Hi, next job is an AC servo motor with a holding brake and a position encoder built in. It's for a firm that makes feed axes for one of the big packaging-machine builders. That builder pushes their price down every year, and they push ours. So think of a solid mid-range motor that still earns something after two rounds of cuts. Plan on 10,000 a year. We're motor builders: tooling is fine if this one size pays for it, but assembly is by hand at benches, and our oven stops at 200 °C.

It's 1.5 kW on a 220 V drive: 4.78 N m at 3,000 rpm all day, 14.34 N m for up to three seconds, and light running up to 6,000 rpm. The drive gives 10 A continuous and 30 A for those three seconds. The axes start and stop constantly and some are vertical, so the brake has to hold 8 N m with the power off, and let go on 24 V even when that's 10% low. Position must be absolute, 17 bits a turn, without losing whole turns when the power goes; the encoder cable brings 5 V and a small battery. The shaft takes 686 N sideways at the middle of its projection and 196 N along it, for 15,000 hours at 3,000 rpm. Machines get hosed down, so IP67. Rooms reach 40 °C, and the motor sits on a metal plate.

It has to bolt straight on: 100 mm square flange, 95 h7 pilot 3 mm high, four M8 cap screws on a 115 mm circle. Shaft 24 h6, 45 mm long, 8 x 7 x 36 key, M8 thread in the end. Their cables exist already and come in from above: size 18 MIL-DTL-5015 with six pins for power and brake, M14 with ten pins for the encoder. Keep it within 200 mm behind the mounting face, the sockets within 110 mm above the shaft axis, and the whole motor under 6.5 kg.

# The design

**What the axis asks of the motor**

4.78 N m at 314 rad/s is 1,500 W. Three times that torque lasts only seconds, so the continuous load sets the heat and the peak sets the magnets and iron. The 686 N acts 22.5 mm ahead of the mounting face, outside the front bearing, and decides that bearing. Vertical axes need a brake that closes by itself. Hosing means that every joint, and every screw that passes through a wall, needs a seal.

**Torque inside a 100 mm frame**

A wall of about 4 mm leaves 92 mm for the stator. The first choice is the winding. Four poles with distributed coils have a pole pitch of π × 68 / 4 = 53 mm, so their end turns would stand out about 20 mm. Coils on single teeth stand out 7.2 mm. The difference is about 26 mm over both ends, when the finished layout has only 20 mm to spare, and that extra copper heats without making torque. I take twelve teeth and ten poles, with a stack 50 mm long.

Each tooth carries 56 turns of 0.8 mm wire, in two parallel paths a phase. At 8.8 A each wire carries 4.4 A over 0.50 mm², or 8.75 A/mm². I estimate 38.4 V per 1,000 rpm, so the torque constant is √3 × 38.4 / 104.7 = 0.635 N m/A, and 8.8 A gives 5.6 N m cold. With hot magnets, saturation and drag I count on 4.8 N m, and on 14.4 N m at 27 A.

The copper loses 3 × 8.8² × 0.37 Ω = 86 W hot, of about 160 W in all. Heat-conducting epoxy buries the coils and carries their heat into the stack, which sits tight in the housing. I expect 105 °C at the frame and 125 °C in the winding, against 155 °C for class F.

Both cores are stamped from 0.5 mm electrical steel. The rotor has two rows of ten magnets, 3° apart. Twelve teeth and ten poles cog every 6°, so half of that cancels the main ripple. The rotor sheet's tab stands 1.5° off the poles, and the second row uses the same sheet turned over. Ten slots take about 109 g out of the core at 17.4 mm radius, which saves 0.33 kg cm² at every start. At 6,000 rpm the magnets pull 0.186 kg × 628² × 0.0235 m / 2π = 275 N in the glass-fibre band. Over 0.2 × 50 mm that is 27 MPa, which is little for cured glass banding tape: it bears several hundred.

**The largest bearing that passes the stator**

The bearings stand 125.5 mm apart and the side load 35.5 mm ahead of the front one, which therefore carries 686 × 161 / 125.5 = 880 N. A slim 25 x 47 x 12 bearing, rated about 11.9 kN, would last (11.9 / 0.88)³ million turns, or 13,700 h at 3,000 rpm. That misses 15,000 h. A 6205, rated 14 kN, gives 22,000 h. Its 52 mm outside just passes the 52.5 mm stator bore, so it can go in with the rotor.

The rear 6004 locates the shaft both ways. Its outer ring stands 0.2 mm proud of its boss, so a steel shield clamps the ring and not the casting. A wave washer at the front preloads both bearings with 130 N. With the 196 N thrust, the rear one sees 326 N along and 194 N across, an equivalent of about 630 N. At 9.4 kN that gives 18,000 h.

**A brake with two faces**

Six springs of 100 N press an armature on a phenolic (bakelite) disc with a mean radius of 30.9 mm. One friction face would hold 0.4 × 600 × 0.0309 = 7.4 N m, already short of 8. Doubling the springs for a safe margin would ask more than the 1,090 N that I estimate from the coil when it is hot and 10% low. A fixed plate on the disc's other side gives a second face and 14.8 N m, and 8 N m still holds at a friction of 0.22. Opening by 0.2 mm raises the springs to about 623 N, which the coil covers.

The brake could be a separate unit behind the rear bearing, but then its field and lining dust would sit beside the encoder. I put it ahead of that bearing, with the bracket's wall and the steel shield in between.

**Reading the angle**

An optical disc reads finely, but wants clean air and close alignment in a hot housing. I use a magnet on the shaft's tail and a sensor chip on the axis. The board stands 2.5 mm from the magnet, which leaves about 1 mm of air over the chip. Magnetic latches count whole turns on the battery.

**One casting from flange to rear joint**

An extruded body with a separate flange would add a sealed joint and a set of screws. One casting holds the pilot, seal, front bearing and stator. Its flange is 10 mm thick at the bolts, too heavy a section for sound pressure casting, so it is poured in a gravity die in A356, and hardened to T6 before it is machined. The thinner bracket, encoder cover, pedestal and lead cover are pressure die-cast in A380.

The stator is 0.16 mm tight. At 180 °C, within the oven's reach, the bore opens by 0.32 mm and the stack drops in by hand. Once cold, the fit can stress the housing to 0.16 / 92 × 70,000 = 122 MPa. Untreated A356 yields at 90 MPa or so, and a soft housing can lose its grip on the stator. That is why the foundry hardens it to T6, for about 180 MPa, which adds to its price.

**Leads and water**

The phase leads drop from the power socket through a rubber bush to a ring-shaped board that joins the coils. The brake's leads have their own way in that bush, and run along the top of the brake to a small connector under the lead cover. Earth has its own screw on the housing.

O-rings seal both round joints and gaskets seal the top ones. The brake's three screws pass through the rear wall, so they seal under their heads. At 6,000 rpm the shaft seal's lip runs at π × 0.0249 × 100 = 7.8 m/s on a hot frame, so it is FKM. The still seals are FKM too, at a higher price: the frame reaches 105 °C, and NBR stands only 100 °C or so for long before it hardens and lets the hose water in. The bushes are of the same rubber, so that they don't crack and leave a lead on a cast edge.

**Assembly and service**

The potted stator goes into the hot, bare housing. The brake is screwed into the rear bracket, which is lowered over the rotor; then the rear bearing is pressed on by its inner ring. Rotor and bracket enter the housing together, guided between centres because the magnets pull sideways. Encoder, covers, sockets, seal and key follow. Four screws open the encoder, and its leads have a loop so that the cover comes off far enough to reach the plug. Reaching the brake means pulling the rear bearing, which I accept for a brake that only holds.

**Check against the brief**

- Rated torque: 4.8 N m estimated at 8.8 A; to be tested. Peak: 14.4 N m estimated at 27 A, almost no margin, though the drive has 3 A more; to be tested.
- 6,000 rpm: the band holds, but 38.4 × 6 = 230 V exceeds the supply, so the drive must weaken the field. Whether theirs can is to be asked of the buyer; to be tested.
- Brake: 14.8 N m calculated; holding and release on low voltage to be tested. The disc's play on its hub lets a held shaft rock about 0.4° each way. As the lining wears, the coil lifts the armature up to an estimated 0.34 mm.
- Position: 17 bits and turn counting depend on the board's chips, which are not drawn; to be tested.
- Shaft loads: met for bearing fatigue, 18,000 h at the worse bearing. Grease life at 100 to 110 °C is to be tested.
- IP67: to be tested, and with a hose jet too, which the immersion test doesn't cover.
- 40 °C room: to be tested. The winding has no temperature sensor; the drive must guard it from the current. A frame at 105 °C burns the hand that touches it: it needs a hot-surface warning, which isn't in the model yet.
- Length 179.5 mm, sockets 93.8 mm above the axis: met. Mass about 5.3 kg estimated; to be weighed.
- Flange: met, 100 mm square with a 95 x 3 mm pilot and four 9 mm holes on 115 mm. Sockets: sizes and pin counts met; that each pin carries what their cables expect isn't shown, and needs their wiring lists before release. Shaft: projection, key and thread met; the 24 h6 seat missed in length by 4 mm, since it is 45 − 4 = 41 mm long and the last 4 mm before the mounting face is 24.9 mm for the seal. A wide hub can't use the last 3 mm: the pilot stands 3 mm ahead of the face and would rub on it. Stopped by the step, the hub keeps 1 mm of air to the pilot, less the chamfer in its bore; a 1 mm chamfer leaves none. A step 7 mm ahead would leave only 38 mm of seat. This stays open: either the buyer agrees to 41 mm and a smaller chamfer, or the shaft must stay 24 mm through a seal of that bore.
- Oven: met at 180 °C. The housing's grip on the stator is to be tested on first parts.
- Price and labour at 10,000 a year: not costed. Parts, tooling and bench hours must be set against the price after two cuts before release.

design.py (build123d, millimetres) builds the pieces and their assembly, and ends with product, the parts list, where each made piece names the folder of its shop programs. Its other words: bodies: what moves as one, the first standing still; joins: how the copies of a body hold; joints: a tree, each at 0 in the pose drawn; after: joints that move first; stops: copies that meet at the end of a range; springs: their two ends; cables: drawn only; order: each copy with the way it comes from, and how far; show: about six seconds of the product at work; stands: false if it is held, hung or bolted down; mounted: what a wall, door or bench holds; in_place: wound, tied or threaded where it sits; yearly: how many are made in a year; spec: the ratings, loads, sizes and flows of such a product; drives: what moves each axis; tools: tool points with their payload. Part 1 of 2:

FILE: design.py
"""AC servo motor: 1.5 kW, 100 mm flange, ten poles, spring-applied holding brake, 17-bit magnetic encoder.

Pieces on the shaft's axis have z along it toward the rear and y up; their places are distances behind the flange face.
Pieces on top of the motor have z up; their places are heights above the axis.
"""
import functools
import math

from build123d import *


# Threads: pitch and clearance hole
PITCH = {3: 0.5, 4: 0.7, 8: 1.25}
CLEAR = {3: 3.4, 4: 4.5}
COUNTERSINK_D = 6.72  # ISO 10642 M3
STOCK, HOUSING_STOCK = 0.5, 1.2  # on machined faces of the pressure die castings, and of the housing, which is poured
LEAD_IN = 0.5
EDGE_BREAK = 0.3  # on the flange's cut edges, which the fitter's hand meets

# Flange: IEC 60072 style face, pilot 95 h7, four 9 holes on a 115 circle
FRAME, FLANGE_T, CORNER_D, CORNER_BLEND = 100, 10, 130, 8
PILOT_D, PILOT_H = 95, 3
BOLT_CIRCLE, BOLT_D = 115, 9
BOLT_SEAT_IN, BOLT_SEAT_R, FLANGE_STOCK, FLANGE_DRAFT = 31.9, 11.5, 1, 2  # the back of each corner is milled flat, for an M8 cap screw on an ISO 7092 washer
FACE_HOLE_ANGLE, SINK_D = 127, 3.8
RECESS_OUT, RECESS_IN, RECESS_DEPTH, SPOKE_W, SPOKE_STEP = 86, 46.5, 2, 12.5, 0.5
AXIS_H = TOP_H = FRAME / 2

# Housing
BODY_L, FLAT_W, BARREL_D, FLAT_R, ROOT_R, ARM_DRAFT = 101, 62.4, 99.2, 2.5, 2, 1.5
FLOOR_Z, HUB_D, HUB_END = 2.5, 60, 21  # front wall and bearing hub
WEBS, WEB_T, WEB_END, CORE_DRAFT = 8, 4.5, 15, 1
MOUTH_D = 92.4  # takes the bracket's spigot
TIE_R, TIE_ANGLES, TIE_TAP = 52.5, [a + 90 * k for k in range(4) for a in (30, 60)], 12
SLOT_Z, SLOT_L, SLOT_W, SLOT_CORNER, SLOT_DRAFT = 87, 19, 10, 3, 3  # way for the leads
SLOT_BUSH_H, SLOT_WAYS = 5.1, ((-6, 4.5), (2.8, 10.8))  # middle and width of the brake's way and of the phases'
EARTH_X, EARTH_Z, EARTH_BOSS_D, EARTH_H = 9.5, 73, 9, TOP_H + 3
PIN_D, PIN_L, PIN_PRESS, PIN_TIP = 3, 6, 0.03, 44.9  # clocks the stator

# Seal and bearings: bore, outside, width. The rear bearing locates the shaft both ways; the front one floats on a wave washer.
SEAL, SEAL_Z, SEAL_TRACK_D, SEAL_LIP_D = (25, 35, 5), -2.5, 24.9, 30
FRONT_BEARING, FRONT_BEARING_Z, FRONT_INNER_D, FRONT_BALL_D = (25, 52, 15), 5.5, 33.6, 7.9  # 6205, which passes through the stator's bore
REAR_BEARING, REAR_BEARING_Z, REAR_INNER_D = (20, 42, 12), 132.5, 27  # 6004
BEARING_FIT, FRONT_SEAT_D, REAR_SEAT_D = 0.01, FRONT_BEARING[1] + 0.01, REAR_BEARING[1] + 0.01  # shaft k5, seats H6
CIRCLIP_Z, CIRCLIP_T, GROOVE_D, GROOVE_W = REAR_BEARING_Z + REAR_BEARING[2], 1.2, 19, 1.3  # DIN 471
WAVE_BORE, WAVES, WAVE_H, WAVE_T, WAVE_PRESS = 45, 4, 2, 0.5, 0.2  # 3.5 high when free, it presses with 130 N
WAVE_Z = FRONT_BEARING_Z - WAVE_H
CORD, GLAND_W, GLAND_DEPTH = 1.5, 2, 1.2  # O-rings
GASKET_T, GASKET_GAP = 1, 0.8

# Stator
STATOR_D, BORE_D, STACK_Z, STACK_L, SHEET_T = 92, 52.5, 28, 50, 0.5
STACK_END, SHEETS = STACK_Z + STACK_L, round(STACK_L / SHEET_T)
TEETH, TOOTH_W, SHOE_X, YOKE_X, SLOT_GAP, SLOT_R, APEX_R = 12, 8.2, 27.4, 40.5, 3, 0.5, 2
TOOTH_ANGLES = [360 / TEETH * k for k in range(TEETH)]
SLOT_SLOPE = math.tan(math.pi / TEETH)
SEAM_ANGLES, SEAM_W, SEAM_DEPTH = (90, 210, 330), PIN_D + 0.2, 1.5
SHRINK_FIT = 0.16  # 0.15 of play in a housing at 180 C; 0.1 of the fit is left when the motor is 70 K warmer
LINER_T, CAP_T, TIP_CHEEK_T, TIP_CHEEK_H, CHEEK_R, CHEEK_H = 0.25, 2.5, 1.1, 5.4, 42.8, 7.5
PEG_X, PEG_D, PEG_H, PEG_HOLE = 41.8, 1.4, 2.2, 1.6
COIL_GAP, END_TURN_IN, END_TURN_OUT, WIRE_D = 2, 1.9, 4.7, 0.8  # the gap between coils is the winding needle's lane
TAIL_R, TAIL_ANGLE, TAIL_HOLE = 38, 7.5, 1.1
BOARD_T = 1.6
RING_Z, RING_OUT, RING_IN = STACK_END + CHEEK_H, 87, 54
PHASE_R, PHASE_ANGLES, PHASE_HOLE, PHASE_LEAD_D = 32.3, (85, 97.5, 110), 1.8, 2
RESIN_BORE, RESIN_FRONT_D, RESIN_REAR_D, RESIN_COVER = 53, 84.4, 88.8, 1.8
RESIN_FRONT, RESIN_BACK = STACK_Z - CHEEK_H - 0.8, RING_Z + BOARD_T + RESIN_COVER

# Rotor
POLES, CORE_D, CORE_BORE, SKEW = 10, 43, 28, 3
RIB_W, RIB_H, MAGNET_T, MAGNET_EDGE, BAND_T = 1, 0.8, 4, 3, 0.2
MAGNET_L, ROTOR_D = STACK_L / 2, CORE_D + 2 * MAGNET_T
CORE_SLOT_W, CORE_SLOT_L, CORE_SLOT_R = 4.4, 3, 17.4  # slots under the middle of each pole, where little flux passes; they lower the inertia
DRIVE_KEY_W, CORE_KEY_R = 6, 12.2
BALANCE_D, BALANCE_T, BALANCE_HOLES, BALANCE_HOLE_D, BALANCE_HOLE_R = 47, 3, 10, 4, 19
PRESS, RING_PRESS = 0.04, 0.08  # the aluminium rings lose 0.03 when hot
BALANCE_BORE = CORE_BORE + PRESS - RING_PRESS

# Shaft: output end 24 h6 with a DIN 6885 key 8 x 7 and an M8 centre thread
SHAFT_D, SHAFT_OUT, STEP_Z, END_TAP = 24, 45, -4, 16
KEY_W, KEY_H, KEY_L, KEYWAY_DEPTH, JACK_AT = 8, 7, 36, 4, 9
KEY_UNDER, KEYWAY_UNDER = 0.02, 0.04  # keys h9, which slide in a hub's JS9 keyway and are tight in the shaft's P9
KEY_EDGE, KEY_LEAN = 0.4, -5
COLLAR_D, HUB_SEAT_D, NECK_D, HUB_Z = 32, 24, 23.5, 88.1
TAIL_D, HOLDER_Z, SHAFT_END, TAIL_FLAT, CENTRE_DEPTH = 8, CIRCLIP_Z + GROOVE_W + 1.5, 155, 0.5, 3
HUB_KEY_L, HUB_KEY_R = 12, 8.5  # DIN 6885 key 6 x 6

# Rear bracket, from its joint face
BRACKET_L, BRACKET_FLANGE_T, BRACKET_FLANGE_D, BRACKET_EDGE, FLUTE_R = 33.5, 5.5, 99.8, 2, 4.2
SPIGOT_L, SPIGOT_PLAY, GLAND_Z = 5, 0.08, -3.4
BRACKET_BORE, BRACKET_WALL, PAD_Z, PAD_R, PAD_D = 86.6, 3.5, 29.5, 37, 10.5
LIP_D, LIP_END, RING_CLAMP = 38, REAR_BEARING_Z - BODY_L, 0.2  # even a bearing 0.12 under its width (ISO 492) stands proud, so the shield clamps it against the lip
BOSS_D, BOSS_END, LUG_R, LUG_D, LUG_TAP = 49, LIP_END + REAR_BEARING[2] - RING_CLAMP, 24.6, 7, 8.5
COVER_PILOT_D, COVER_PILOT_H, EAR_BOSS_W, EAR_BOSS_FRONT = 61, 3, 7, 24.8
BOX_W, BOX_Z, BOX_H, BOX_R = 28, 19, 53, 3
BOX_SCREWS, BOX_TAP = 20.6, 6.5
BOX_FLOOR_H, BOX_ROOM, BOX_ARM, LID_FOOT_D = 47, 23.5, 11.6, 5.4
WINDOWS, WINDOW_W, WINDOW_L, WINDOW_CORNER, WINDOW_DRAFT = (-7, 7), 9, 6, 2, 3
BUSH_H, BUSH_WALL, BUSH_PRESS = 4.5, 1, 0.2
BRAKE_PLUG_W, BRAKE_PLUG_H, BRAKE_PLUG_L, BRAKE_PLUG_RIB, BRAKE_PITCH, PLUG_REACH = 4.5, 3, 6, 0.6, 1.5, 4.5  # the plug passes a bush's 7 x 4
LID_H, LID_SEAT, LID_NOTCH, LID_WALL = 7.2, 4, 7.2, 2
LID_ROOM = (BOX_W - 2 * LID_WALL, BOX_W - 2 * LID_NOTCH - LID_WALL)

# Brake
BRAKE_D, BRAKE_BORE, BRAKE_L, BRAKE_GAP = 84, 25, 22, 0.2
BRAKE_Z = BODY_L + PAD_Z - BRAKE_L
POCKET_IN, POCKET_OUT, POCKET_DEPTH, POTTING_T = 46, 66, 16, 0.5
WINDING_L, COIL_WRAP = 14.5, 0.2
COIL_PLAY = POTTING_T - COIL_WRAP
CHANNEL_W, CHANNEL_H, CHANNEL_R, BRAKE_LEAD_Z, BRAKE_LEAD_D = 16, 38.5, 3, 13.2, 4  # the leads' way along the top, and out of the coil
THIN_LEAD_D, LEAD_BEND, PLUG_H_ABOVE, IN_CHANNEL = 1.1, 3.4, BOX_FLOOR_H + 3, CHANNEL_H + 1.5
COIL_LEAD_Z = BODY_L + BOX_Z + PLUG_REACH - LEAD_BEND
BRAKE_R, MOUNT_R, GUIDE_ANGLES, MOUNT_TAP, GUIDE_TAP = 37.5, 38.5, (30, 150, 270), 7.1, 7
MOUNT_HOLE = 4.3  # ISO 273 fine, so that the O-ring under each screw's head has a seat all round
CLOCK_W, CLOCK_DEPTH = 8, 5  # notches in its back, which the bracket's four bosses enter
SPRINGS, SPRING_D, SPRING_WIRE, SPRING_COILS, SPRING_FREE, SPRING_L, SPRING_HOLE = 6, 6.4, 1.2, 8, 20.3, 15, 6.8
ARMATURE_T, DISC_T, PLATE_T, SPACER_D, SPACER_BORE, SPACER_NOTCH = 6.2, 3, 4.6, 6.2, 3.2, 6.4
ARMATURE_Z = BRAKE_Z - BRAKE_GAP - ARMATURE_T
DISC_Z = ARMATURE_Z - DISC_T
PLATE_Z = DISC_Z - PLATE_T
SPACER_L = BRAKE_Z - DISC_Z
DISC_D, LINING_IN, DISC_BOSS_D, DISC_BOSS_L, DISC_RELIEF, DISC_LEAD_IN, DISC_STOCK = 67.5, 56, 50, 4, 0.3, 0.8, 0.2
HUB_AF, HUB_OVER, HUB_L, HUB_NOSE_D, HUB_NOSE_L, HUB_PLAY, HUB_KEYWAY_R = 31.75, 41, 13.4, 30, 1.6, 0.3, 14.8

# Encoder
SHIELD_Z, SHIELD_T, SHIELD_D, SHIELD_HOLE = REAR_BEARING_Z + REAR_BEARING[2], 2.28, 58.4, 33
SHIELD_ANGLES, POST_ANGLES = (0, 120, 240), (60, 180, 300)
CARRIER_Z, CARRIER_H, CARRIER_D, CARRIER_WALL = SHIELD_Z + SHIELD_T, 14.5, 41, 1.8
CARRIER_PEGS, CARRIER_PEG_R, CARRIER_PEG_D, CARRIER_PEG_HOLE = (0, 120), 19.6, 1.4, 1.6
HOLDER_D, HOLDER_L, SET_SCREW_Z, SENSE_MAGNET, GLUE_GAP = 16, 11.5, 4.2, (10, 2.5), 0.03
ENCODER_Z, ENCODER_D, ENCODER_HOLE = CARRIER_Z + CARRIER_H, 56.6, 3.2
HEADER_Y, HEADER_PINS, HEADER_PITCH, HEADER_HOLE, HEADER_H, HEADER_OFFSET, PLUG_H = -13, 7, 2, 0.75, 6, 0.55, 8

# Encoder cover, from its mouth
COVER_Z, COVER_L, COVER_D, COVER_DRAFT, COVER_WALL, COVER_EDGE = BODY_L + BRACKET_L, 45, 65.5, 3.5, 2.5, 2
RIM_D, RIM_T, EAR_R, EAR_D, EAR_ANGLES, EAR_TAP = 69, 5, 38.5, 8, (60, 120, 240, 300), 6
TOWER_W, TOWER_Z, TOWER_H, TOWER_R, TOWER_BORE, TOWER_TAP = 21, 33.8, 46, 2, 12.5, 6.5
SIGNAL_FLANGE, SIGNAL_FLANGE_T, SIGNAL_SCREWS, SIGNAL_D, SIGNAL_H, SIGNAL_REAR = 20.5, 2, 14.3, 14, 7.5, 11

# Power outlet: MIL-DTL-5015 box receptacle, shell 18, thread 1 1/8-18 UNEF
PEDESTAL_Z, PEDESTAL_W, PEDESTAL_H, PEDESTAL_R, PEDESTAL_DRAFT, PEDESTAL_WALL = 75.5, 37.5, 20, 4, 2, 2.2
POWER_FLANGE, POWER_FLANGE_T, POWER_SCREWS, POWER_D, POWER_H, POWER_PITCH = 35, 3.2, 27, 28.6, 19, 1.41
POWER_NOSE_D, POWER_NOSE_L, POWER_COLLAR_H, WASHER_D, WASHER_T = 26.6, 2.7, 0.8, 6, 1
POWER_REAR_D, POWER_REAR_L, GROMMET_D, GROMMET_L, PEDESTAL_ARM, FOOT_D, FOOT_HOLE = 25, 5, 20, 3, 20.4, 5.8, 6.2
CONTACT_R, CONTACT_ANGLES = 5.6, (126, 54, 342, 270, 198)  # insert 18-12: A to E on a circle, F in the middle
CONTACT_D, CRIMP_D, CRIMP_L = 1.6, 3.2, 11  # size 16
PEDESTAL_FOOT = TOP_H + GASKET_GAP
POWER_FOOT = PEDESTAL_FOOT + PEDESTAL_H + GASKET_GAP
SIGNAL_FOOT = TOWER_H + GASKET_GAP

# Rating label
LABEL_Z, LABEL_L, LABEL_H, LABEL_T, LABEL_CLIP, LABEL_R = 53.5, 37, 20, 0.2, 3, 0.5

LOW = (Align.CENTER, Align.CENTER, Align.MIN)
HIGH = (Align.CENTER, Align.CENTER, Align.MAX)


def tan(angle):
    return math.tan(math.radians(angle))


def polar(r, angle):
    return r * math.cos(math.radians(angle)), r * math.sin(math.radians(angle))


def round_about(r, angles):
    return [polar(r, a) for a in angles]


def square(pitch):
    return [(x * pitch / 2, y * pitch / 2) for x, y in ((1, 1), (-1, 1), (-1, -1), (1, -1))]


def rear_face(z):
    return Plane.XY.offset(z)


def front_face(z):
    return Plane(origin=(0, 0, z), x_dir=(1, 0, 0), z_dir=(0, 0, -1))


def top_face(height, z):
    return Plane(origin=(0, height, z), x_dir=(1, 0, 0), z_dir=(0, 1, 0))


def half_section(points):
    """A turned outline from its (radius, z) corners."""
    with BuildSketch(Plane.XZ) as section:
        with BuildLine():
            Polyline(*points, close=True)
        make_face()
    return section.sketch


def ring_section(bore, outside, z0, z1, edge=0):
    """The section of a ring, with its four edges broken."""
    a, b = bore / 2, outside / 2
    if not edge:
        return half_section([(a, z0), (b, z0), (b, z1), (a, z1)])
    return half_section([(a + edge, z0), (b - edge, z0), (b, z0 + edge), (b, z1 - edge), (b - edge, z1), (a + edge, z1), (a, z1 - edge), (a, z0 + edge)])


def drafted(plane, outline, height, angle, mode=Mode.ADD):
    """Extrudes an outline from a plane, its walls leaning in by the draft angle."""
    for face in outline.faces():
        with BuildPart() as prism:
            extrude(face, height, dir=(0, 0, 1))
            draft(prism.faces().filter_by(Plane.XY, reverse=True), Plane.XY, angle)
        add(plane.location * prism.part, mode=mode)


def flat_edges(part, z, r_min, r_max):
    """The edges that lie in the plane at z, between two radii."""
    return part.edges().filter_by(lambda e: all(abs((e @ t).Z - z) < 0.01 for t in (0.1, 0.5)) and r_min < math.hypot((e @ 0.5).X, (e @ 0.5).Y) < r_max)


def disc(d):
    with BuildSketch() as outline:
        Circle(d / 2)
    return outline.sketch


def drill_depth(d, depth):
    return depth + 2 * PITCH[d]


def tapped_hole(d, depth):
    """Blind tapped holes at the current places."""
    Cylinder(d / 2, depth, align=HIGH, mode=Mode.SUBTRACT)
    Cylinder((d - PITCH[d]) / 2, drill_depth(d, depth), align=HIGH, mode=Mode.SUBTRACT)


def rounded_square(width, radius):
    with BuildSketch() as outline:
        RectangleRounded(width, width, radius)
    return outline.sketch


def cross(width, arm, radius):
    """A square room whose corners are left standing for screws."""
    with BuildSketch() as outline:
        Rectangle(width, arm)
        Rectangle(arm, width)
        fillet(outline.vertices(), radius)
    return outline.sketch


def frame_outline(barrel):
    """Four arms, with the barrel showing in the corners between them; each arm's sides have draft toward its flat."""
    flat, waist = FLAT_W / 2, FLAT_W / 2 + FRAME / 2 * tan(ARM_DRAFT)
    with BuildSketch() as outline:
        Circle(barrel / 2)
        for angle in (0, 90):
            Polygon((waist, 0), (flat, FRAME / 2), (-flat, FRAME / 2), (-waist, 0), (-flat, -FRAME / 2), (flat, -FRAME / 2), rotation=angle)
        fillet(outline.vertices().filter_by(lambda v: math.hypot(v.X, v.Y) < barrel / 2 + 0.1), ROOT_R)
        fillet(outline.vertices().filter_by(lambda v: max(abs(v.X), abs(v.Y)) > FRAME / 2 - 0.01), FLAT_R)
    return outline.sketch


def lead_channel():
    """The way for the leads along the top of the brake."""
    with BuildSketch() as outline:
        with Locations((0, CHANNEL_H)):
            RectangleRounded(CHANNEL_W, CHANNEL_W, CHANNEL_R, align=(Align.CENTER, Align.MIN))
    return outline.sketch


def open_notches(r, angles, width):
    """Notches that run outward from round ends on a circle."""
    with BuildSketch() as outline:
        with Locations(*[Rot(Z=a) * Pos(r + width / 2, 0) for a in angles]):
            SlotCenterToCenter(width, width)
    return outline.sketch


# ---------------------------------------------------------------- castings

SEAL_END = SEAL_Z + SEAL[2]
HOUSING_BORE = [  # seal seat, lip, floor for the wave washer, bearing seat, stator seat, mouth
    (SEAL[1] / 2 + LEAD_IN, -PILOT_H), (SEAL[1] / 2, -PILOT_H + LEAD_IN), (SEAL[1] / 2, SEAL_END), (SEAL_LIP_D / 2, SEAL_END), (SEAL_LIP_D / 2, WAVE_Z),
    (FRONT_SEAT_D / 2, WAVE_Z), (FRONT_SEAT_D / 2, HUB_END - LEAD_IN), (FRONT_SEAT_D / 2 + LEAD_IN, HUB_END), (FRONT_SEAT_D / 2 + LEAD_IN, STACK_Z),
    (STATOR_D / 2, STACK_Z), (STATOR_D / 2, STACK_END + 0.5), (MOUTH_D / 2, STACK_END + 1.5), (MOUTH_D / 2, BODY_L - 1), (MOUTH_D / 2 + LEAD_IN, BODY_L)]


def housing_room():
    """What the die's core forms"""
    mouth, end = MOUTH_D / 2 - HOUSING_STOCK, BODY_L + HOUSING_STOCK
    seat, shoulder = FRONT_BEARING[1] / 2 - HOUSING_STOCK, WAVE_Z + HOUSING_STOCK
    corners = [(14.2, shoulder), (seat - 0.7, shoulder), (seat, HUB_END), (HUB_D / 2, HUB_END), (HUB_D / 2 + 0.9, FLOOR_Z), (mouth - (end - FLOOR_Z) * tan(CORE_DRAFT), FLOOR_Z)]
    with BuildSketch(Plane.XZ) as section:
        with BuildLine():
            Polyline((0, -PILOT_H), (13.8, -PILOT_H), *corners, (mouth, end), (0, end), close=True)
        make_face()
        fillet(section.vertices().filter_by(lambda v: (v.Y < HUB_END - 1 and v.X > 20)), 2)
    return section.sketch


def is_web_root(edge):
    x, y, z = edge @ 0.5
    beside = min(abs(y * dx - x * dy) for dx, dy in round_about(1, range(0, 180, 360 // WEBS)))
    return beside < WEB_T / 2 + 0.1 and HUB_D / 2 < math.hypot(x, y) < STATOR_D / 2 and FLOOR_Z - 0.01 < z < WEB_END - 0.1


def lead_slot(more=0):
    with BuildSketch() as outline:
        RectangleRounded(SLOT_L + more, SLOT_W + more, SLOT_CORNER + more / 2)
    return outline.sketch


def flange_section():
    """The flange's back has draft for the die's slides, and blends into the barrel."""
    rim, barrel, back = CORNER_D / 2 + 1, BARREL_D / 2 - 0.1, FLANGE_T + FLANGE_STOCK
    root = (barrel, back + (rim - barrel) * tan(FLANGE_DRAFT))
    with BuildSketch(Plane.XZ) as section:
        with BuildLine():
            Polyline((0, -HOUSING_STOCK), (rim, -HOUSING_STOCK), (rim, back), root, (barrel, WEB_END), (0, WEB_END), close=True)
        make_face()
        fillet(section.vertices().sort_by_distance(root)[0], 1.5)
    return section.sketch


@functools.cache
def housing_casting():
    with BuildPart() as casting:
        revolve(flange_section(), Axis.Z)
        with BuildSketch(rear_face(-HOUSING_STOCK)) as flange:
            Rectangle(FRAME, FRAME)
            Circle(CORNER_D / 2, mode=Mode.INTERSECT)
            fillet(flange.vertices(), CORNER_BLEND)
        extrude(amount=BODY_L, mode=Mode.INTERSECT)
        extrude(rear_face(-HOUSING_STOCK) * frame_outline(BARREL_D), BODY_L + 2 * HOUSING_STOCK)
        drafted(top_face(TOP_H, EARTH_Z), Pos(-EARTH_X, 0) * disc(EARTH_BOSS_D), EARTH_H + STOCK - TOP_H, 5)
        fillet(casting.edges(Select.LAST).group_by(Axis.Y)[0], 1.5)
        drafted(front_face(-HOUSING_STOCK), disc(PILOT_D + 2 * HOUSING_STOCK), PILOT_H - HOUSING_STOCK, 3)
        revolve(half_section([(RECESS_IN / 2 - 0.4, -PILOT_H), (RECESS_OUT / 2 + 0.4, -PILOT_H), (RECESS_OUT / 2 + 0.2, SPOKE_STEP - PILOT_H), (RECESS_IN / 2 - 0.2, SPOKE_STEP - PILOT_H)]),
                Axis.Z, mode=Mode.SUBTRACT)
        with BuildSketch(rear_face(-PILOT_H)) as recess:
            Circle(RECESS_OUT / 2)
            Circle(RECESS_IN / 2, mode=Mode.SUBTRACT)
            for angle in (45, 135):
                Rectangle(FRAME, SPOKE_W, rotation=angle, mode=Mode.SUBTRACT)
            fillet(recess.vertices(), 1)
        extrude(amount=RECESS_DEPTH, taper=10, mode=Mode.SUBTRACT)
        revolve(housing_room(), Axis.Z, mode=Mode.SUBTRACT)
        with BuildSketch(rear_face(FLOOR_Z - 1)):  # webs from the bearing hub to the wall
            with PolarLocations((HUB_D + STATOR_D) / 4 - 1, WEBS):
                Rectangle((STATOR_D - HUB_D) / 2, WEB_T)
        extrude(amount=WEB_END - FLOOR_Z + 1, taper=2)
        fillet(casting.edges().filter_by(is_web_root), 1.5)
        drafted(-top_face(TOP_H, SLOT_Z), lead_slot(), 8, SLOT_DRAFT, Mode.SUBTRACT)
    return casting.part


def is_flange_rim(edge):
    """The outline of the flange's face, and the open sides of the bolt seats."""
    x, y, z = edge @ 0.5
    outside = max(abs(x), abs(y)) > FRAME / 2 - 0.01 or math.hypot(x, y) > CORNER_D / 2 - 1
    return outside and any(abs(z - level) < 0.01 and abs((edge @ 0).Z - level) < 0.01 for level in (0, FLANGE_T))


def make_housing():
    with BuildPart() as housing:
        add(housing_casting())
        revolve(half_section([(PILOT_D / 2 - LEAD_IN, -PILOT_H), (PILOT_D / 2, -PILOT_H + LEAD_IN), (PILOT_D / 2, 0), (CORNER_D, 0), (CORNER_D, -PILOT_H)]), Axis.Z, mode=Mode.SUBTRACT)
        revolve(half_section([(0, -PILOT_H), *HOUSING_BORE, (CORNER_D, BODY_L), (CORNER_D, BODY_L + 2), (0, BODY_L + 2)]), Axis.Z, mode=Mode.SUBTRACT)
        with BuildSketch(rear_face(FLANGE_T)):
            with Locations(*square(2 * BOLT_SEAT_IN + FRAME / 2)):
                RectangleRounded(FRAME / 2, FRAME / 2, BOLT_SEAT_R)
        extrude(amount=FLANGE_T, mode=Mode.SUBTRACT)
        with Locations(front_face(0)):
            with PolarLocations(BOLT_CIRCLE / 2, 4, 45):
                CounterSinkHole(BOLT_D / 2, BOLT_D / 2 + LEAD_IN, FLANGE_T, 90)
            with PolarLocations(BOLT_CIRCLE / 2, 2, -FACE_HOLE_ANGLE):
                CounterSinkHole(3 / 2, SINK_D / 2, FLANGE_T, 90)
        chamfer(housing.edges().filter_by(is_flange_rim), EDGE_BREAK)
        with Locations(rear_face(FLANGE_T)), PolarLocations(BOLT_CIRCLE / 2, 4, 45):
            CounterSinkHole(BOLT_D / 2, BOLT_D / 2 + EDGE_BREAK, FLANGE_T, 90)
        with Locations(rear_face(BODY_L)), Locations(*round_about(TIE_R, TIE_ANGLES)):
            tapped_hole(4, TIE_TAP)
        with Locations(top_face(TOP_H, PEDESTAL_Z)), Locations(*square(POWER_SCREWS)):
            Hole(3 / 2, 8)
        with Locations(top_face(TOP_H, PEDESTAL_Z)):
            Hole((PIN_D - PIN_PRESS) / 2, 8)
        with Locations(top_face(EARTH_H, EARTH_Z)), Locations((-EARTH_X, 0)):
            Cylinder(EARTH_BOSS_D / 2, 2 * STOCK, align=LOW, mode=Mode.SUBTRACT)
            Hole(4 / 2, 10)
    return housing.part


BRACKET_FLOOR = BRACKET_L - BRACKET_WALL
SPIGOT_R = (MOUTH_D - SPIGOT_PLAY) / 2


def bracket_room():
    """What the die's core forms"""
    mouth = BRACKET_BORE / 2
    return half_section([(0, -SPIGOT_L), (mouth, -SPIGOT_L), (mouth - 0.7, BRACKET_FLOOR - 1), (mouth - 1.7, BRACKET_FLOOR), (0, BRACKET_FLOOR)])


def bearing_core():
    seat = REAR_BEARING[1] / 2
    return half_section([(0, BRACKET_FLOOR), (LIP_D / 2, BRACKET_FLOOR), (LIP_D / 2 + 0.2, LIP_END + STOCK), (seat - 0.9, LIP_END + STOCK), (seat - 0.3, BOSS_END + STOCK), (0, BOSS_END + STOCK)])


def bracket_barrel():
    """Eight flutes clear the heads of its screws."""
    with BuildSketch(mode=Mode.PRIVATE) as outline:
        Circle(BARREL_D / 2)
        with Locations(*round_about(TIE_R, TIE_ANGLES)):
            Circle(FLUTE_R, mode=Mode.SUBTRACT)
        fillet(outline.vertices().filter_by(lambda v: abs(v.Y) > 0.1), 3)
    with BuildPart() as barrel:
        drafted(rear_face(BRACKET_FLANGE_T - 1), outline.sketch, BRACKET_L + STOCK - BRACKET_FLANGE_T + 1, 1)
        fillet(barrel.edges().group_by(Axis.Z)[-1], BRACKET_EDGE)
    return barrel.part


def lugged_boss():
    with BuildSketch() as outline:
        Circle(BOSS_D / 2)
        with Locations(*round_about(LUG_R, SHIELD_ANGLES + POST_ANGLES)):
            Circle(LUG_D / 2)
        fillet(outline.vertices().filter_by(lambda v: abs(v.Y) > 0.1), 1.5)
    return outline.sketch


@functools.cache
def bracket_casting():
    with BuildPart() as casting:
        drafted(rear_face(-STOCK), frame_outline(BRACKET_FLANGE_D), BRACKET_FLANGE_T + STOCK, 1.5)
        add(bracket_barrel())
        drafted(front_face(-STOCK), disc(2 * (SPIGOT_R + STOCK + 0.1)), SPIGOT_L - STOCK, 3)
        drafted(top_face(BOX_H - 8, BOX_Z), rounded_square(BOX_W + 0.4, BOX_R), 8 + STOCK, 1.5)
        with BuildSketch(rear_face(BRACKET_L)):  # pilot of the encoder cover
            Circle(COVER_PILOT_D / 2 + STOCK + 0.1)
        extrude(amount=COVER_PILOT_H, taper=3)
        drafted(rear_face(BRACKET_L), lugged_boss(), BOSS_END + STOCK - BRACKET_L, 2)
        fillet(flat_edges(casting, BRACKET_L + COVER_PILOT_H, BOSS_D / 2 - 1, LUG_R + LUG_D / 2 + 0.5), 0.8)
        revolve(bracket_room(), Axis.Z, mode=Mode.SUBTRACT)
        with BuildSketch(mode=Mode.PRIVATE) as pads:  # pads for the brake
            with PolarLocations(PAD_R, len(GUIDE_ANGLES), -GUIDE_ANGLES[0]):
                Circle(PAD_D / 2 - 0.2)
        drafted(front_face(BRACKET_FLOOR + 1), pads.sketch, BRACKET_FLOOR + 1 - PAD_Z + STOCK, 3)
        bosses = open_notches(EAR_R, EAR_ANGLES, EAR_BOSS_W)  # bosses for the cover's screws
        drafted(front_face(BRACKET_FLOOR + 1), bosses & disc(MOUTH_D), BRACKET_FLOOR + 1 - EAR_BOSS_FRONT, 3)
        revolve(bearing_core(), Axis.Z, mode=Mode.SUBTRACT)
        drafted(-top_face(BOX_H + STOCK, BOX_Z), cross(BOX_ROOM, BOX_ARM, 2), BOX_H + STOCK - BOX_FLOOR_H, 3, Mode.SUBTRACT)
        with BuildSketch(mode=Mode.PRIVATE) as windows:  # two windows with a bridge for the plug between them
            with Locations(*[(0, z) for z in WINDOWS]):
                RectangleRounded(WINDOW_W, WINDOW_L, WINDOW_CORNER)
        drafted(-top_face(BOX_FLOOR_H, BOX_Z), windows.sketch, 6, WINDOW_DRAFT, Mode.SUBTRACT)
    return casting.part


def make_rear_bracket():
    with BuildPart() as bracket:
        add(bracket_casting())
        revolve(half_section([(SPIGOT_R - LEAD_IN, -SPIGOT_L), (SPIGOT_R, -SPIGOT_L + LEAD_IN), (SPIGOT_R, 0), (CORNER_D, 0), (CORNER_D, -SPIGOT_L)]), Axis.Z, mode=Mode.SUBTRACT)
        revolve(ring_section(MOUTH_D - 2 * GLAND_DEPTH, FRAME, GLAND_Z, GLAND_Z + GLAND_W), Axis.Z, mode=Mode.SUBTRACT)
        with Locations(*round_about(PAD_R, GUIDE_ANGLES)), Locations(rear_face(PAD_Z)):
            Cylinder(PAD_D / 2, 2 * STOCK, align=HIGH, mode=Mode.SUBTRACT)
        pilot, seat, top = (COVER_PILOT_D - SPIGOT_PLAY) / 2, REAR_SEAT_D / 2, BRACKET_L + COVER_PILOT_H
        revolve(half_section([(0, LIP_END), (seat, LIP_END), (seat, BOSS_END - LEAD_IN), (seat + LEAD_IN, BOSS_END), (pilot - LEAD_IN, BOSS_END), (pilot - LEAD_IN, top),
                              (pilot, top - LEAD_IN), (pilot, BRACKET_L), (CORNER_D, BRACKET_L), (CORNER_D, BOSS_END + 1), (0, BOSS_END + 1)]), Axis.Z, mode=Mode.SUBTRACT)
        extrude(top_face(BOX_H, BOX_Z) * rounded_square(BOX_W + 2, 1), 1, mode=Mode.SUBTRACT)
        with Locations(*round_about(TIE_R, TIE_ANGLES)):
            Cylinder(CLEAR[4] / 2, BRACKET_FLANGE_T, align=LOW, mode=Mode.SUBTRACT)
        with Locations(rear_face(BRACKET_L)), Locations(*round_about(MOUNT_R, GUIDE_ANGLES)):
            Hole(MOUNT_HOLE / 2, BRACKET_L - PAD_Z)
        with Locations(rear_face(BRACKET_L)), Locations(*round_about(EAR_R, EAR_ANGLES)):
            tapped_hole(3, EAR_TAP)
        with Locations(rear_face(BOSS_END)), Locations(*round_about(LUG_R, SHIELD_ANGLES + POST_ANGLES)):
            tapped_hole(3, LUG_TAP)
        with Locations(top_face(BOX_H, BOX_Z)), Locations(*square(BOX_SCREWS)):
            tapped_hole(3, BOX_TAP)
    return bracket.part


COVER_BORE = [(COVER_PILOT_D / 2 + GLAND_W, 0), (COVER_PILOT_D / 2 + GLAND_W, GLAND_DEPTH), (COVER_PILOT_D / 2, GLAND_DEPTH), (COVER_PILOT_D / 2, RIM_T)]


def cover_room():
    """What the die's core forms"""
    mouth, floor = COVER_PILOT_D / 2 - 0.3, COVER_L - COVER_WALL
    inner = mouth - floor * tan(COVER_DRAFT - 1)
    return half_section([(0, -STOCK), (mouth, -STOCK), (inner, floor - 1), (inner - 1, floor), (0, floor)])


@functools.cache
def cover_casting():
    with BuildPart() as casting:
        with BuildSketch(rear_face(-STOCK)):
            Circle(COVER_D / 2)
        extrude(amount=COVER_L + STOCK, taper=COVER_DRAFT)
        fillet(casting.edges().group_by(Axis.Z)[-1], COVER_EDGE)
        with BuildSketch(rear_face(-STOCK)) as rim:
            Circle(RIM_D / 2)
            with Locations(*[Rot(Z=a) * Pos(EAR_R - 3, 0) for a in EAR_ANGLES]):
                SlotCenterToCenter(6, EAR_D)
            fillet(rim.vertices().filter_by(lambda v: abs(math.hypot(v.X, v.Y) - RIM_D / 2) < 0.01 and abs(v.Y) > 0.1), 2)
        extrude(amount=RIM_T + STOCK, taper=3)
        fillet(flat_edges(casting, RIM_T, 0, COVER_D / 2), 1)
        drafted(top_face(TOWER_H - 20, TOWER_Z), rounded_square(TOWER_W + 0.7, TOWER_R), 20 + STOCK, 1)
        revolve(cover_room(), Axis.Z, mode=Mode.SUBTRACT)
        drafted(-top_face(TOWER_H + STOCK, TOWER_Z), disc(TOWER_BORE + 0.8), 20, 2, Mode.SUBTRACT)
    return casting.part


def make_encoder_cover():
    with BuildPart() as cover:
        add(cover_casting())
        revolve(half_section([(0, -1), (FRAME, -1), (FRAME, 0), *COVER_BORE, (0, RIM_T)]), Axis.Z, mode=Mode.SUBTRACT)
        extrude(top_face(TOWER_H, TOWER_Z) * rounded_square(TOWER_W + 2, 1), 1, mode=Mode.SUBTRACT)
        with Locations(*round_about(EAR_R, EAR_ANGLES)):
            Cylinder(CLEAR[3] / 2, RIM_T, align=LOW, mode=Mode.SUBTRACT)
        with Locations(top_face(TOWER_H, TOWER_Z)), Locations(*square(SIGNAL_SCREWS)):
            tapped_hole(3, TOWER_TAP)
    return cover.part


def pedestal_room():
    """What the die's core forms"""
    with BuildPart() as room:
        drafted(Plane.XY, cross(PEDESTAL_W - 2 * PEDESTAL_WALL, PEDESTAL_ARM, 2.5), PEDESTAL_H - PEDESTAL_WALL, PEDESTAL_DRAFT)
        fillet(room.edges().group_by(Axis.Z)[-1], 0.8)
        drafted(rear_face(PEDESTAL_H - PEDESTAL_WALL), disc(POWER_REAR_D + 1), PEDESTAL_WALL + STOCK, 4)
    return room.part


@functools.cache
def pedestal_casting():
    with BuildPart() as casting:
        drafted(Plane.XY, rounded_square(PEDESTAL_W, PEDESTAL_R), PEDESTAL_H + STOCK, PEDESTAL_DRAFT)
        add(pedestal_room(), mode=Mode.SUBTRACT)
        with Locations(*square(POWER_SCREWS)):  # feet that earth it on the housing and set the gasket's squeeze
            Cone(FOOT_D / 2 - 0.1, FOOT_D / 2, GASKET_GAP + STOCK, align=HIGH)
    return casting.part


def make_pedestal():
    with BuildPart() as pedestal:
        add(pedestal_casting())
        with Locations((0, 0, PEDESTAL_H)):
            Box(FRAME, FRAME, PEDESTAL_H + GASKET_GAP, align=HIGH, mode=Mode.INTERSECT)
        with Locations(*square(POWER_SCREWS)):
            Hole(CLEAR[3] / 2)
    return pedestal.part


def lid_room():
    with BuildPart() as room:
        drafted(Plane.XY, cross(*LID_ROOM, 2), LID_H - LID_WALL, 4)
        fillet(room.edges().group_by(Axis.Z)[-1], 0.8)
    return room.part


def make_lead_cover():
    with BuildPart() as lid:
        drafted(Plane.XY, rounded_square(BOX_W, BOX_R), LID_H, 2)
        with BuildSketch(mode=Mode.PRIVATE) as notches:
            with Locations(*square(BOX_W)):
                RectangleRounded(2 * LID_NOTCH, 2 * LID_NOTCH, 3.5)
        drafted(front_face(LID_H), notches.sketch, LID_H - LID_SEAT, 3, Mode.SUBTRACT)
        add(lid_room(), mode=Mode.SUBTRACT)
        with Locations(rear_face(-GASKET_GAP)), Locations(*square(BOX_SCREWS)):  # feet that set the gasket's squeeze
            Cone(LID_FOOT_D / 2 - 0.05, LID_FOOT_D / 2, GASKET_GAP, align=LOW)
            Cone(CLEAR[3] / 2 - 0.1, CLEAR[3] / 2 + 0.15, LID_SEAT + GASKET_GAP, align=LOW, mode=Mode.SUBTRACT)
    return lid.part


# ---------------------------------------------------------------- gaskets and label

PEDESTAL_WINDOW = (PEDESTAL_W - 6, PEDESTAL_ARM - 3, 2)


def make_pedestal_gasket():
    with BuildPart() as gasket:
        with BuildSketch():
            add(rounded_square(PEDESTAL_W, PEDESTAL_R))
            add(cross(*PEDESTAL_WINDOW), mode=Mode.SUBTRACT)
            with Locations(*square(POWER_SCREWS)):
                Circle(FOOT_HOLE / 2, mode=Mode.SUBTRACT)
        extrude(amount=GASKET_T)
    return gasket.part


def make_lead_gasket():
    """Its collar locates it in the lead cover"""
    collar = [size - 0.4 for size in LID_ROOM]
    with BuildPart() as gasket:
        extrude(rounded_square(BOX_W, BOX_R), GASKET_T)
        extrude(cross(*collar, 2), GASKET_T + 2)
        extrude(cross(*(size - 2 for size in collar), 1.5), GASKET_T + 2, mode=Mode.SUBTRACT)
        with Locations(*square(BOX_SCREWS)):
            Hole(LID_FOOT_D / 2 + 0.1)
    return gasket.part


def make_lead_bush():
    """Lines a window of the bracket, so that the brake's leads don't chafe"""
    with BuildPart() as bush:
        with BuildSketch():
            RectangleRounded(WINDOW_W + BUSH_PRESS, WINDOW_L + BUSH_PRESS, WINDOW_CORNER + BUSH_PRESS / 2)
        extrude(amount=BUSH_H, taper=WINDOW_DRAFT)
        with BuildSketch():
            RectangleRounded(WINDOW_W - 2 * BUSH_WALL, WINDOW_L - 2 * BUSH_WALL, WINDOW_CORNER - BUSH_WALL)
        extrude(amount=BUSH_H, taper=1, mode=Mode.SUBTRACT)
    return bush.part


def make_slot_bush():
    """Lines the housing's slot, and keeps the brake's leads apart from the phases"""
    with BuildPart() as bush:
        extrude(lead_slot(BUSH_PRESS), SLOT_BUSH_H, taper=SLOT_DRAFT)
        with BuildSketch():
            for x, width in SLOT_WAYS:
                with Locations((x, 0)):
                    RectangleRounded(width, SLOT_W - 2 * BUSH_WALL, 2)
        extrude(amount=SLOT_BUSH_H, taper=1, mode=Mode.SUBTRACT)
    return bush.part


def make_flange_gasket(width, radius, hole, pitch):
    with BuildPart() as gasket:
        with BuildSketch():
            RectangleRounded(width, width, radius)
            Circle(hole / 2, mode=Mode.SUBTRACT)
            with Locations(*square(pitch)):
                Circle(3.2 / 2, mode=Mode.SUBTRACT)
        extrude(amount=GASKET_T)
    return gasket.part


LABEL_CORNERS = [(-LABEL_L / 2, -LABEL_H / 2), (LABEL_L / 2 - LABEL_CLIP, -LABEL_H / 2), (LABEL_L / 2, LABEL_CLIP - LABEL_H / 2), (LABEL_L / 2, LABEL_H / 2), (-LABEL_L / 2, LABEL_H / 2)]


def make_label():
    with BuildPart() as label:
        with BuildSketch() as outline:
            Polygon(*LABEL_CORNERS, align=None)
            fillet(outline.vertices(), LABEL_R)
        extrude(amount=LABEL_T)
    return label.part


# ---------------------------------------------------------------- stator

def across_slot(half):
    """Corners (x, y, radius) beside the tooth on +x, mirrored to the next tooth."""
    return [(*polar(math.hypot(x, y), 360 / TEETH - math.degrees(math.atan2(y, x))), r) for x, y, r in reversed(half)]


def slot_corners():
    """One slot, from the bore round to the bore."""
    shift = SLOT_GAP / 2 / math.cos(math.pi / TEETH)
    half = [(x, x * SLOT_SLOPE - shift, r) for x, r in ((BORE_D / 2 - 3, 0.3), (SHOE_X, 0.3))] + [(SHOE_X, TOOTH_W / 2, SLOT_R), (YOKE_X, TOOTH_W / 2, SLOT_R)]
    return [*half, (YOKE_X, YOKE_X * SLOT_SLOPE, APEX_R), *across_slot(half)]


def rounded_polygon(corners):
    with BuildSketch() as outline:
        Polygon(*[c[:2] for c in corners], align=None)
        for x, y, radius in corners:
            if radius:
                fillet(outline.vertices().sort_by_distance((x, y))[0], radius)
    return outline.sketch


def make_stator_lamination():
    with BuildPart() as sheet:
        with BuildSketch():
            Circle((STATOR_D + SHRINK_FIT) / 2)
            Circle(BORE_D / 2, mode=Mode.SUBTRACT)
            slot = rounded_polygon(slot_corners()[::-1])
            with PolarLocations(0, TEETH):
                add(slot, mode=Mode.SUBTRACT)
            with PolarLocations(STATOR_D / 2, len(SEAM_ANGLES), SEAM_ANGLES[0]):  # grooves by which the stack is lined up; the upper one runs on the housing's pin
                RectangleRounded(2 * SEAM_DEPTH, SEAM_W, 0.3, mode=Mode.SUBTRACT)
            with PolarLocations(PEG_X, TEETH):
                Circle(PEG_HOLE / 2, mode=Mode.SUBTRACT)
        extrude(amount=SHEET_T)
    return sheet.part


def coil_half_width(x):
    return x * SLOT_SLOPE - COIL_GAP / 2


def liner_face(depth):
    """The corners of a slot's liner, at a depth into its film; its lips reach past the shoes, up to the needle's lane."""
    shoe, flank, yoke = SHOE_X + depth, TOOTH_W / 2 + depth, YOKE_X - depth
    half = [(shoe, coil_half_width(SHOE_X), 0), (shoe, flank, SLOT_R - depth), (yoke, flank, SLOT_R - depth)]
    return [*half, (yoke, yoke * SLOT_SLOPE, APEX_R - depth), *across_slot(half)]


def make_slot_liner():
    """One film lines the whole slot, and stands out of the stack as far as the caps at both ends."""
    with BuildPart() as liner:
        extrude(rounded_polygon(liner_face(0) + liner_face(LINER_T)[::-1]), STACK_L + 2 * CAP_T, dir=(0, 0, 1))
    return liner.part


def make_tooth_insulator():
    """The cap on one end of a tooth. Two cheeks hold the coil; one peg locates the cap in the stack, the other locates the board."""
    tip = SHOE_X - TIP_CHEEK_T
    with BuildPart() as insulator:
        with BuildSketch():
            with Locations(((SHOE_X + YOKE_X) / 2, 0)):
                Rectangle(YOKE_X - SHOE_X + 1, TOOTH_W)
        extrude(amount=CAP_T)
        fillet(insulator.edges().filter_by(Axis.X).group_by(Axis.Z)[-1], 1.5)
        with BuildSketch():
            with Locations((tip, 0)):
                Rectangle(TIP_CHEEK_T, 2 * coil_half_width(tip), align=(Align.MIN, Align.CENTER))
        extrude(amount=TIP_CHEEK_H, taper=0.6)
        with BuildSketch(mode=Mode.PRIVATE) as cheek:
            Circle(CHEEK_R)
            with Locations((YOKE_X, 0)):
                Rectangle(CHEEK_R, 2 * coil_half_width(YOKE_X), align=(Align.MIN, Align.CENTER), mode=Mode.INTERSECT)
        drafted(Plane.XY, cheek.sketch, CHEEK_H, 0.6)
        with Locations((PEG_X, 0, -PEG_H), (PEG_X, 0, CHEEK_H)):
            Cylinder(PEG_D / 2, PEG_H, align=LOW)
    return insulator.part


def coil_envelope():
    """The turns on one tooth, with the two ends that reach the board."""
    with BuildPart() as turns:
        for x, build in ((SHOE_X + SLOT_R, END_TURN_IN), (YOKE_X - SLOT_R, END_TURN_OUT)):
            with BuildSketch(Plane.YZ.offset(x)):
                RectangleRounded(2 * coil_half_width(x), STACK_L + 2 * (CAP_T + build), build + 1)
        loft(ruled=True)
        with Locations(rear_face(STACK_L / 2 + CAP_T + 1)), Locations(*round_about(TAIL_R, (-TAIL_ANGLE, TAIL_ANGLE))):
            Cylinder(WIRE_D / 2, CHEEK_H - CAP_T + BOARD_T - 0.2, align=LOW)
    return turns.part


def coil_window():
    """The tooth with its caps and liners."""
    with BuildPart() as window:
        with Locations(((SHOE_X + YOKE_X) / 2, 0)):
            Box(YOKE_X - SHOE_X, TOOTH_W + 2 * LINER_T, STACK_L + 2 * CAP_T)
    return window.part


def make_coil():
    """Fifty-six turns in five layers, drawn as their envelope"""
    with BuildPart() as coil:
        add(coil_envelope())
        add(coil_window(), mode=Mode.SUBTRACT)
    return coil.part


def wound_tooth():
    """The room that one tooth takes with its coil and caps."""
    cap = make_tooth_insulator()
    with BuildPart() as tooth:
        with Locations(rear_face(STACK_Z + STACK_L / 2)):
            add([coil_envelope(), coil_window()])
        with Locations(front_face(STACK_Z), rear_face(STACK_END)):
            add(cap)
    return tooth.part


def make_stator_potting():
    """Poured round a mandrel, it buries coils, board and joints, and holds the phase leads. In the slots only its cores are drawn"""
    bore, front, rear, clear_of_hub = RESIN_BORE / 2, RESIN_FRONT_D / 2, RESIN_REAR_D / 2, HUB_END + 0.6
    with BuildPart() as resin:
        revolve(half_section([(bore, STACK_Z), (bore, clear_of_hub), (HUB_D / 2 + 1.5, clear_of_hub), (HUB_D / 2 + 5.5, RESIN_FRONT), (front, RESIN_FRONT), (front, STACK_Z)]), Axis.Z)
        revolve(half_section([(bore, STACK_END), (rear, STACK_END), (rear, RESIN_BACK - RESIN_COVER), (rear - 2 * RESIN_COVER, RESIN_BACK), (bore, RESIN_BACK)]), Axis.Z)
        with BuildSketch(rear_face(STACK_Z)):
            with PolarLocations(bore + 0.1, TEETH, 180 / TEETH):
                Rectangle(YOKE_X + 0.6 - bore, SLOT_GAP, align=(Align.MIN, Align.CENTER))
        extrude(amount=STACK_L)
        with PolarLocations(0, TEETH):
            add(wound_tooth(), mode=Mode.SUBTRACT)
        with Locations(rear_face(STACK_Z - CAP_T)), PolarLocations(0, TEETH):
            add(make_slot_liner(), mode=Mode.SUBTRACT)
        revolve(ring_section(RING_IN, RING_OUT, RING_Z, RING_Z + BOARD_T), Axis.Z, mode=Mode.SUBTRACT)
        with Locations(rear_face(RESIN_BACK)), Locations(*round_about(PHASE_R, PHASE_ANGLES)):
            Hole(PHASE_LEAD_D / 2 + 0.4, RESIN_COVER)
    return resin.part


def make_connection_board():
    with BuildPart() as board:
        with BuildSketch():
            Circle(RING_OUT / 2)
            Circle(RING_IN / 2, mode=Mode.SUBTRACT)
            with Locations(*round_about(TAIL_R, [a + side * TAIL_ANGLE for a in TOOTH_ANGLES for side in (-1, 1)])):
                Circle(TAIL_HOLE / 2, mode=Mode.SUBTRACT)
            with Locations(*round_about(PEG_X, TOOTH_ANGLES)):
                Circle(PEG_HOLE / 2, mode=Mode.SUBTRACT)
            with Locations(*round_about(PHASE_R, PHASE_ANGLES)):
                Circle(PHASE_HOLE / 2, mode=Mode.SUBTRACT)
        extrude(amount=BOARD_T)
    return board.part


# ---------------------------------------------------------------- rotor

COLLAR_Z = FRONT_BEARING_Z + FRONT_BEARING[2]
SHAFT_STEPS = [  # diameter, from, to
    (SHAFT_D, -SHAFT_OUT, STEP_Z), (SEAL_TRACK_D, STEP_Z, FRONT_BEARING_Z), (FRONT_BEARING[0] + BEARING_FIT, FRONT_BEARING_Z, COLLAR_Z), (COLLAR_D, COLLAR_Z, STACK_Z - BALANCE_T),
    (CORE_BORE + PRESS, STACK_Z - BALANCE_T, HUB_Z), (HUB_SEAT_D + PRESS, HUB_Z, HUB_Z + HUB_L), (NECK_D, HUB_Z + HUB_L, REAR_BEARING_Z),
    (REAR_BEARING[0] + BEARING_FIT, REAR_BEARING_Z, HOLDER_Z), (TAIL_D - 0.03, HOLDER_Z, SHAFT_END)]
HUB_KEY_Z = HUB_Z + HUB_L / 2
CORE_WAY = (STACK_Z + 0.2, HUB_Z + DRIVE_KEY_W / 2)  # centres of the keyway's ends

def step_chamfer(d, other):
    """Height and length of the chamfer down from diameter d to the next; a low step is all chamfer."""
    step, edge = (d - other) / 2, 0.3 if d > 23 and other else LEAD_IN
    return (step, LEAD_IN) if step < 1 else (edge, edge)


def shaft_outline(steps=SHAFT_STEPS):
    """(radius, z) from the output end to the encoder end; each step is chamfered on the side that its part comes from."""
    points = []
    for k, (d, z0, z1) in enumerate(steps):
        before = steps[k - 1][0] if k else 0
        after = steps[k + 1][0] if k + 1 < len(steps) else 0
        (first, first_l), (last, last_l) = (step_chamfer(d, other) for other in (before, after))
        points += [(d / 2 - first, z0), (d / 2, z0 + first_l)] if first > 0 else [(d / 2, z0)]
        points += [(d / 2, z1 - last_l), (d / 2 - last, z1)] if last > 0 else [(d / 2, z1)]
    return [p for p, q in zip(points, [None, *points]) if q is None or math.dist(p, q) > 1e-6]


def make_shaft():
    with BuildPart() as shaft:
        revolve(half_section([(0, -SHAFT_OUT), *shaft_outline(), (0, SHAFT_END)]), Axis.Z)
        revolve(ring_section(GROOVE_D, COLLAR_D, CIRCLIP_Z, CIRCLIP_Z + GROOVE_W), Axis.Z, mode=Mode.SUBTRACT)
        with Locations(front_face(-SHAFT_OUT)):
            tapped_hole(8, END_TAP)
            CounterSinkHole(3, 4.5, 2, 90)
        with Locations((0, 0, SHAFT_END)):  # centre hole
            Cone(0, CENTRE_DEPTH * tan(30), CENTRE_DEPTH, align=HIGH, mode=Mode.SUBTRACT)
        with BuildSketch(top_face(SHAFT_D / 2 - KEYWAY_DEPTH, -SHAFT_OUT)):
            SlotOverall(2 * KEY_L, KEY_W - KEYWAY_UNDER, rotation=90)
        extrude(amount=KEY_H, mode=Mode.SUBTRACT)
        with BuildSketch(top_face(CORE_KEY_R, sum(CORE_WAY) / 2)):  # drives the laminations
            SlotCenterToCenter(CORE_WAY[1] - CORE_WAY[0], DRIVE_KEY_W, rotation=90)
        extrude(amount=3, mode=Mode.SUBTRACT)
        with BuildSketch(top_face(HUB_KEY_R, HUB_KEY_Z)):
            SlotOverall(HUB_KEY_L, DRIVE_KEY_W - KEYWAY_UNDER, rotation=90)
        extrude(amount=DRIVE_KEY_W, mode=Mode.SUBTRACT)
        with Locations(top_face(TAIL_D / 2 - TAIL_FLAT, HOLDER_Z + SET_SCREW_Z)):  # flat for the set screw
            Box(TAIL_D, 4.8, 1, align=LOW, mode=Mode.SUBTRACT)
    return shaft.part


def make_key():
    with BuildPart() as key:
        with BuildSketch():
            with Locations((KEY_L / 2, 0)):
                SlotOverall(KEY_L, KEY_W - KEY_UNDER)
            Rectangle(KEY_W, KEY_W - KEY_UNDER, align=(Align.MIN, Align.CENTER))
        extrude(amount=KEY_H)
        chamfer(key.edges().group_by(Axis.Z)[-1], KEY_EDGE)
        with Locations((JACK_AT, 0, KEY_H)):
            CounterSinkHole(3 / 2, SINK_D / 2, KEY_H, 90)
    return key.part


def make_hub_key():
    with BuildPart() as key:
        with BuildSketch():
            SlotOverall(HUB_KEY_L, DRIVE_KEY_W - KEY_UNDER)
        extrude(amount=DRIVE_KEY_W)
    return key.part


def make_rotor_lamination():
    """The tab stands half the skew off the poles, so the second stack is the same sheet turned over"""
    with BuildPart() as sheet:
        with BuildSketch():
            Circle(CORE_D / 2)
            with PolarLocations(CORE_D / 2, POLES, SKEW / 2):
                Rectangle(2 * RIB_H, RIB_W)
            with PolarLocations(CORE_SLOT_R, POLES, SKEW / 2 + 180 / POLES):
                SlotCenterToCenter(CORE_SLOT_L, CORE_SLOT_W, 90, mode=Mode.SUBTRACT)
            Circle(CORE_BORE / 2, mode=Mode.SUBTRACT)
            with Locations((0, CORE_KEY_R + 0.2)):
                Rectangle(DRIVE_KEY_W - 0.05, 3, align=(Align.CENTER, Align.MIN))
        extrude(amount=SHEET_T)
    return sheet.part


def make_magnet():
    """Crowned arc segment"""
    half = 180 / POLES - math.degrees((RIB_W + 0.1) / CORE_D)
    with BuildPart() as magnet:
        with BuildSketch():
            with BuildLine():
                back = ThreePointArc(*round_about(CORE_D / 2, (-half, 0, half)))
                crown = ThreePointArc(polar(CORE_D / 2 + MAGNET_EDGE, -half), (ROTOR_D / 2, 0), polar(CORE_D / 2 + MAGNET_EDGE, half))
                Line(back @ 0, crown @ 0)
                Line(back @ 1, crown @ 1)
            make_face()
        extrude(amount=MAGNET_L)
    return magnet.part


def make_ring(bore, outside, length, edge=0):
    with BuildPart() as ring:
        revolve(ring_section(bore, outside, 0, length, edge), Axis.Z)
    return ring.part


def make_balance_ring():
    with BuildPart() as ring:
        revolve(ring_section(BALANCE_BORE, BALANCE_D, 0, BALANCE_T, 0.3), Axis.Z)
        with PolarLocations(BALANCE_HOLE_R, BALANCE_HOLES):  # take the balancing putty
            Hole(BALANCE_HOLE_D / 2)
    return ring.part


# ---------------------------------------------------------------- brake

def hub_outline(play):
    with BuildSketch() as outline:
        Rectangle(HUB_AF + play, HUB_AF + play, rotation=45)
        Circle(HUB_OVER / 2 + 2 * play, mode=Mode.INTERSECT)
    return outline.sketch


def make_brake_hub():
    """Its nose leads it into the friction disc. The keyway lies on +x."""
    bore, outside = HUB_SEAT_D / 2, HUB_OVER / 2
    with BuildPart() as hub:
        revolve(half_section([(bore + LEAD_IN, 0), (outside - LEAD_IN, 0), (outside, LEAD_IN), (outside, HUB_L - HUB_NOSE_L), (HUB_NOSE_D / 2, HUB_L),
                              (bore + LEAD_IN, HUB_L), (bore, HUB_L - LEAD_IN), (bore, LEAD_IN)]), Axis.Z)
        with BuildSketch():
            Rectangle(HUB_AF, HUB_AF, rotation=45)
        extrude(amount=HUB_L, mode=Mode.INTERSECT)
        Box(HUB_KEYWAY_R, DRIVE_KEY_W, HUB_L, align=(Align.MIN, Align.CENTER, Align.MIN), mode=Mode.SUBTRACT)
    return hub.part


def make_friction_disc(stock=0):
    """Its rear face is cut to the thickness that gives the brake its gap; its boss lengthens its hold on the hub."""
    with BuildPart() as lining:
        extrude(disc(DISC_D), DISC_T + stock, taper=2)
        drafted(front_face(0), disc(DISC_BOSS_D), DISC_BOSS_L, 3)
        fillet(flat_edges(lining, 0, 0, LINING_IN / 2), 1)
        with BuildSketch(front_face(DISC_T + stock)):
            Circle(LINING_IN / 2)
        extrude(amount=DISC_RELIEF + stock, mode=Mode.SUBTRACT)
        drafted(rear_face(-DISC_BOSS_L), hub_outline(HUB_PLAY), DISC_BOSS_L + DISC_T, 0.6, Mode.SUBTRACT)
        chamfer(flat_edges(lining, -DISC_BOSS_L, 0, HUB_OVER / 2 + 1), DISC_LEAD_IN)
    return lining.part


def make_brake_body():
    with BuildPart() as body:
        revolve(ring_section(BRAKE_BORE, BRAKE_D, 0, BRAKE_L, LEAD_IN), Axis.Z)
        revolve(ring_section(POCKET_IN, POCKET_OUT, 0, POCKET_DEPTH), Axis.Z, mode=Mode.SUBTRACT)
        extrude(lead_channel(), BRAKE_L, mode=Mode.SUBTRACT)
        extrude(rear_face(BRAKE_L) * open_notches(EAR_R, EAR_ANGLES, CLOCK_W), -CLOCK_DEPTH, mode=Mode.SUBTRACT)
        with PolarLocations(BRAKE_R, SPRINGS):
            Cylinder(SPRING_HOLE / 2, SPRING_L - BRAKE_GAP, align=LOW, mode=Mode.SUBTRACT)
        with Locations(*round_about(BRAKE_R, GUIDE_ANGLES)), Locations(front_face(0)):
            tapped_hole(3, GUIDE_TAP)
        with Locations(rear_face(BRAKE_L)), Locations(*round_about(MOUNT_R, GUIDE_ANGLES)):
            tapped_hole(4, MOUNT_TAP)
        with Locations(top_face(CHANNEL_H, BRAKE_LEAD_Z)):
            Hole(BRAKE_LEAD_D / 2, CHANNEL_H - POCKET_OUT / 2 + 1)
    return body.part


def make_brake_coil():
    """The winding in its wrap of tape, which insulates it from the pocket's floor and walls."""
    with BuildPart() as coil:
        revolve(ring_section(POCKET_IN + 2 * COIL_PLAY, POCKET_OUT - 2 * COIL_PLAY, POCKET_DEPTH - WINDING_L - 2 * COIL_WRAP, POCKET_DEPTH), Axis.Z)
    return coil.part
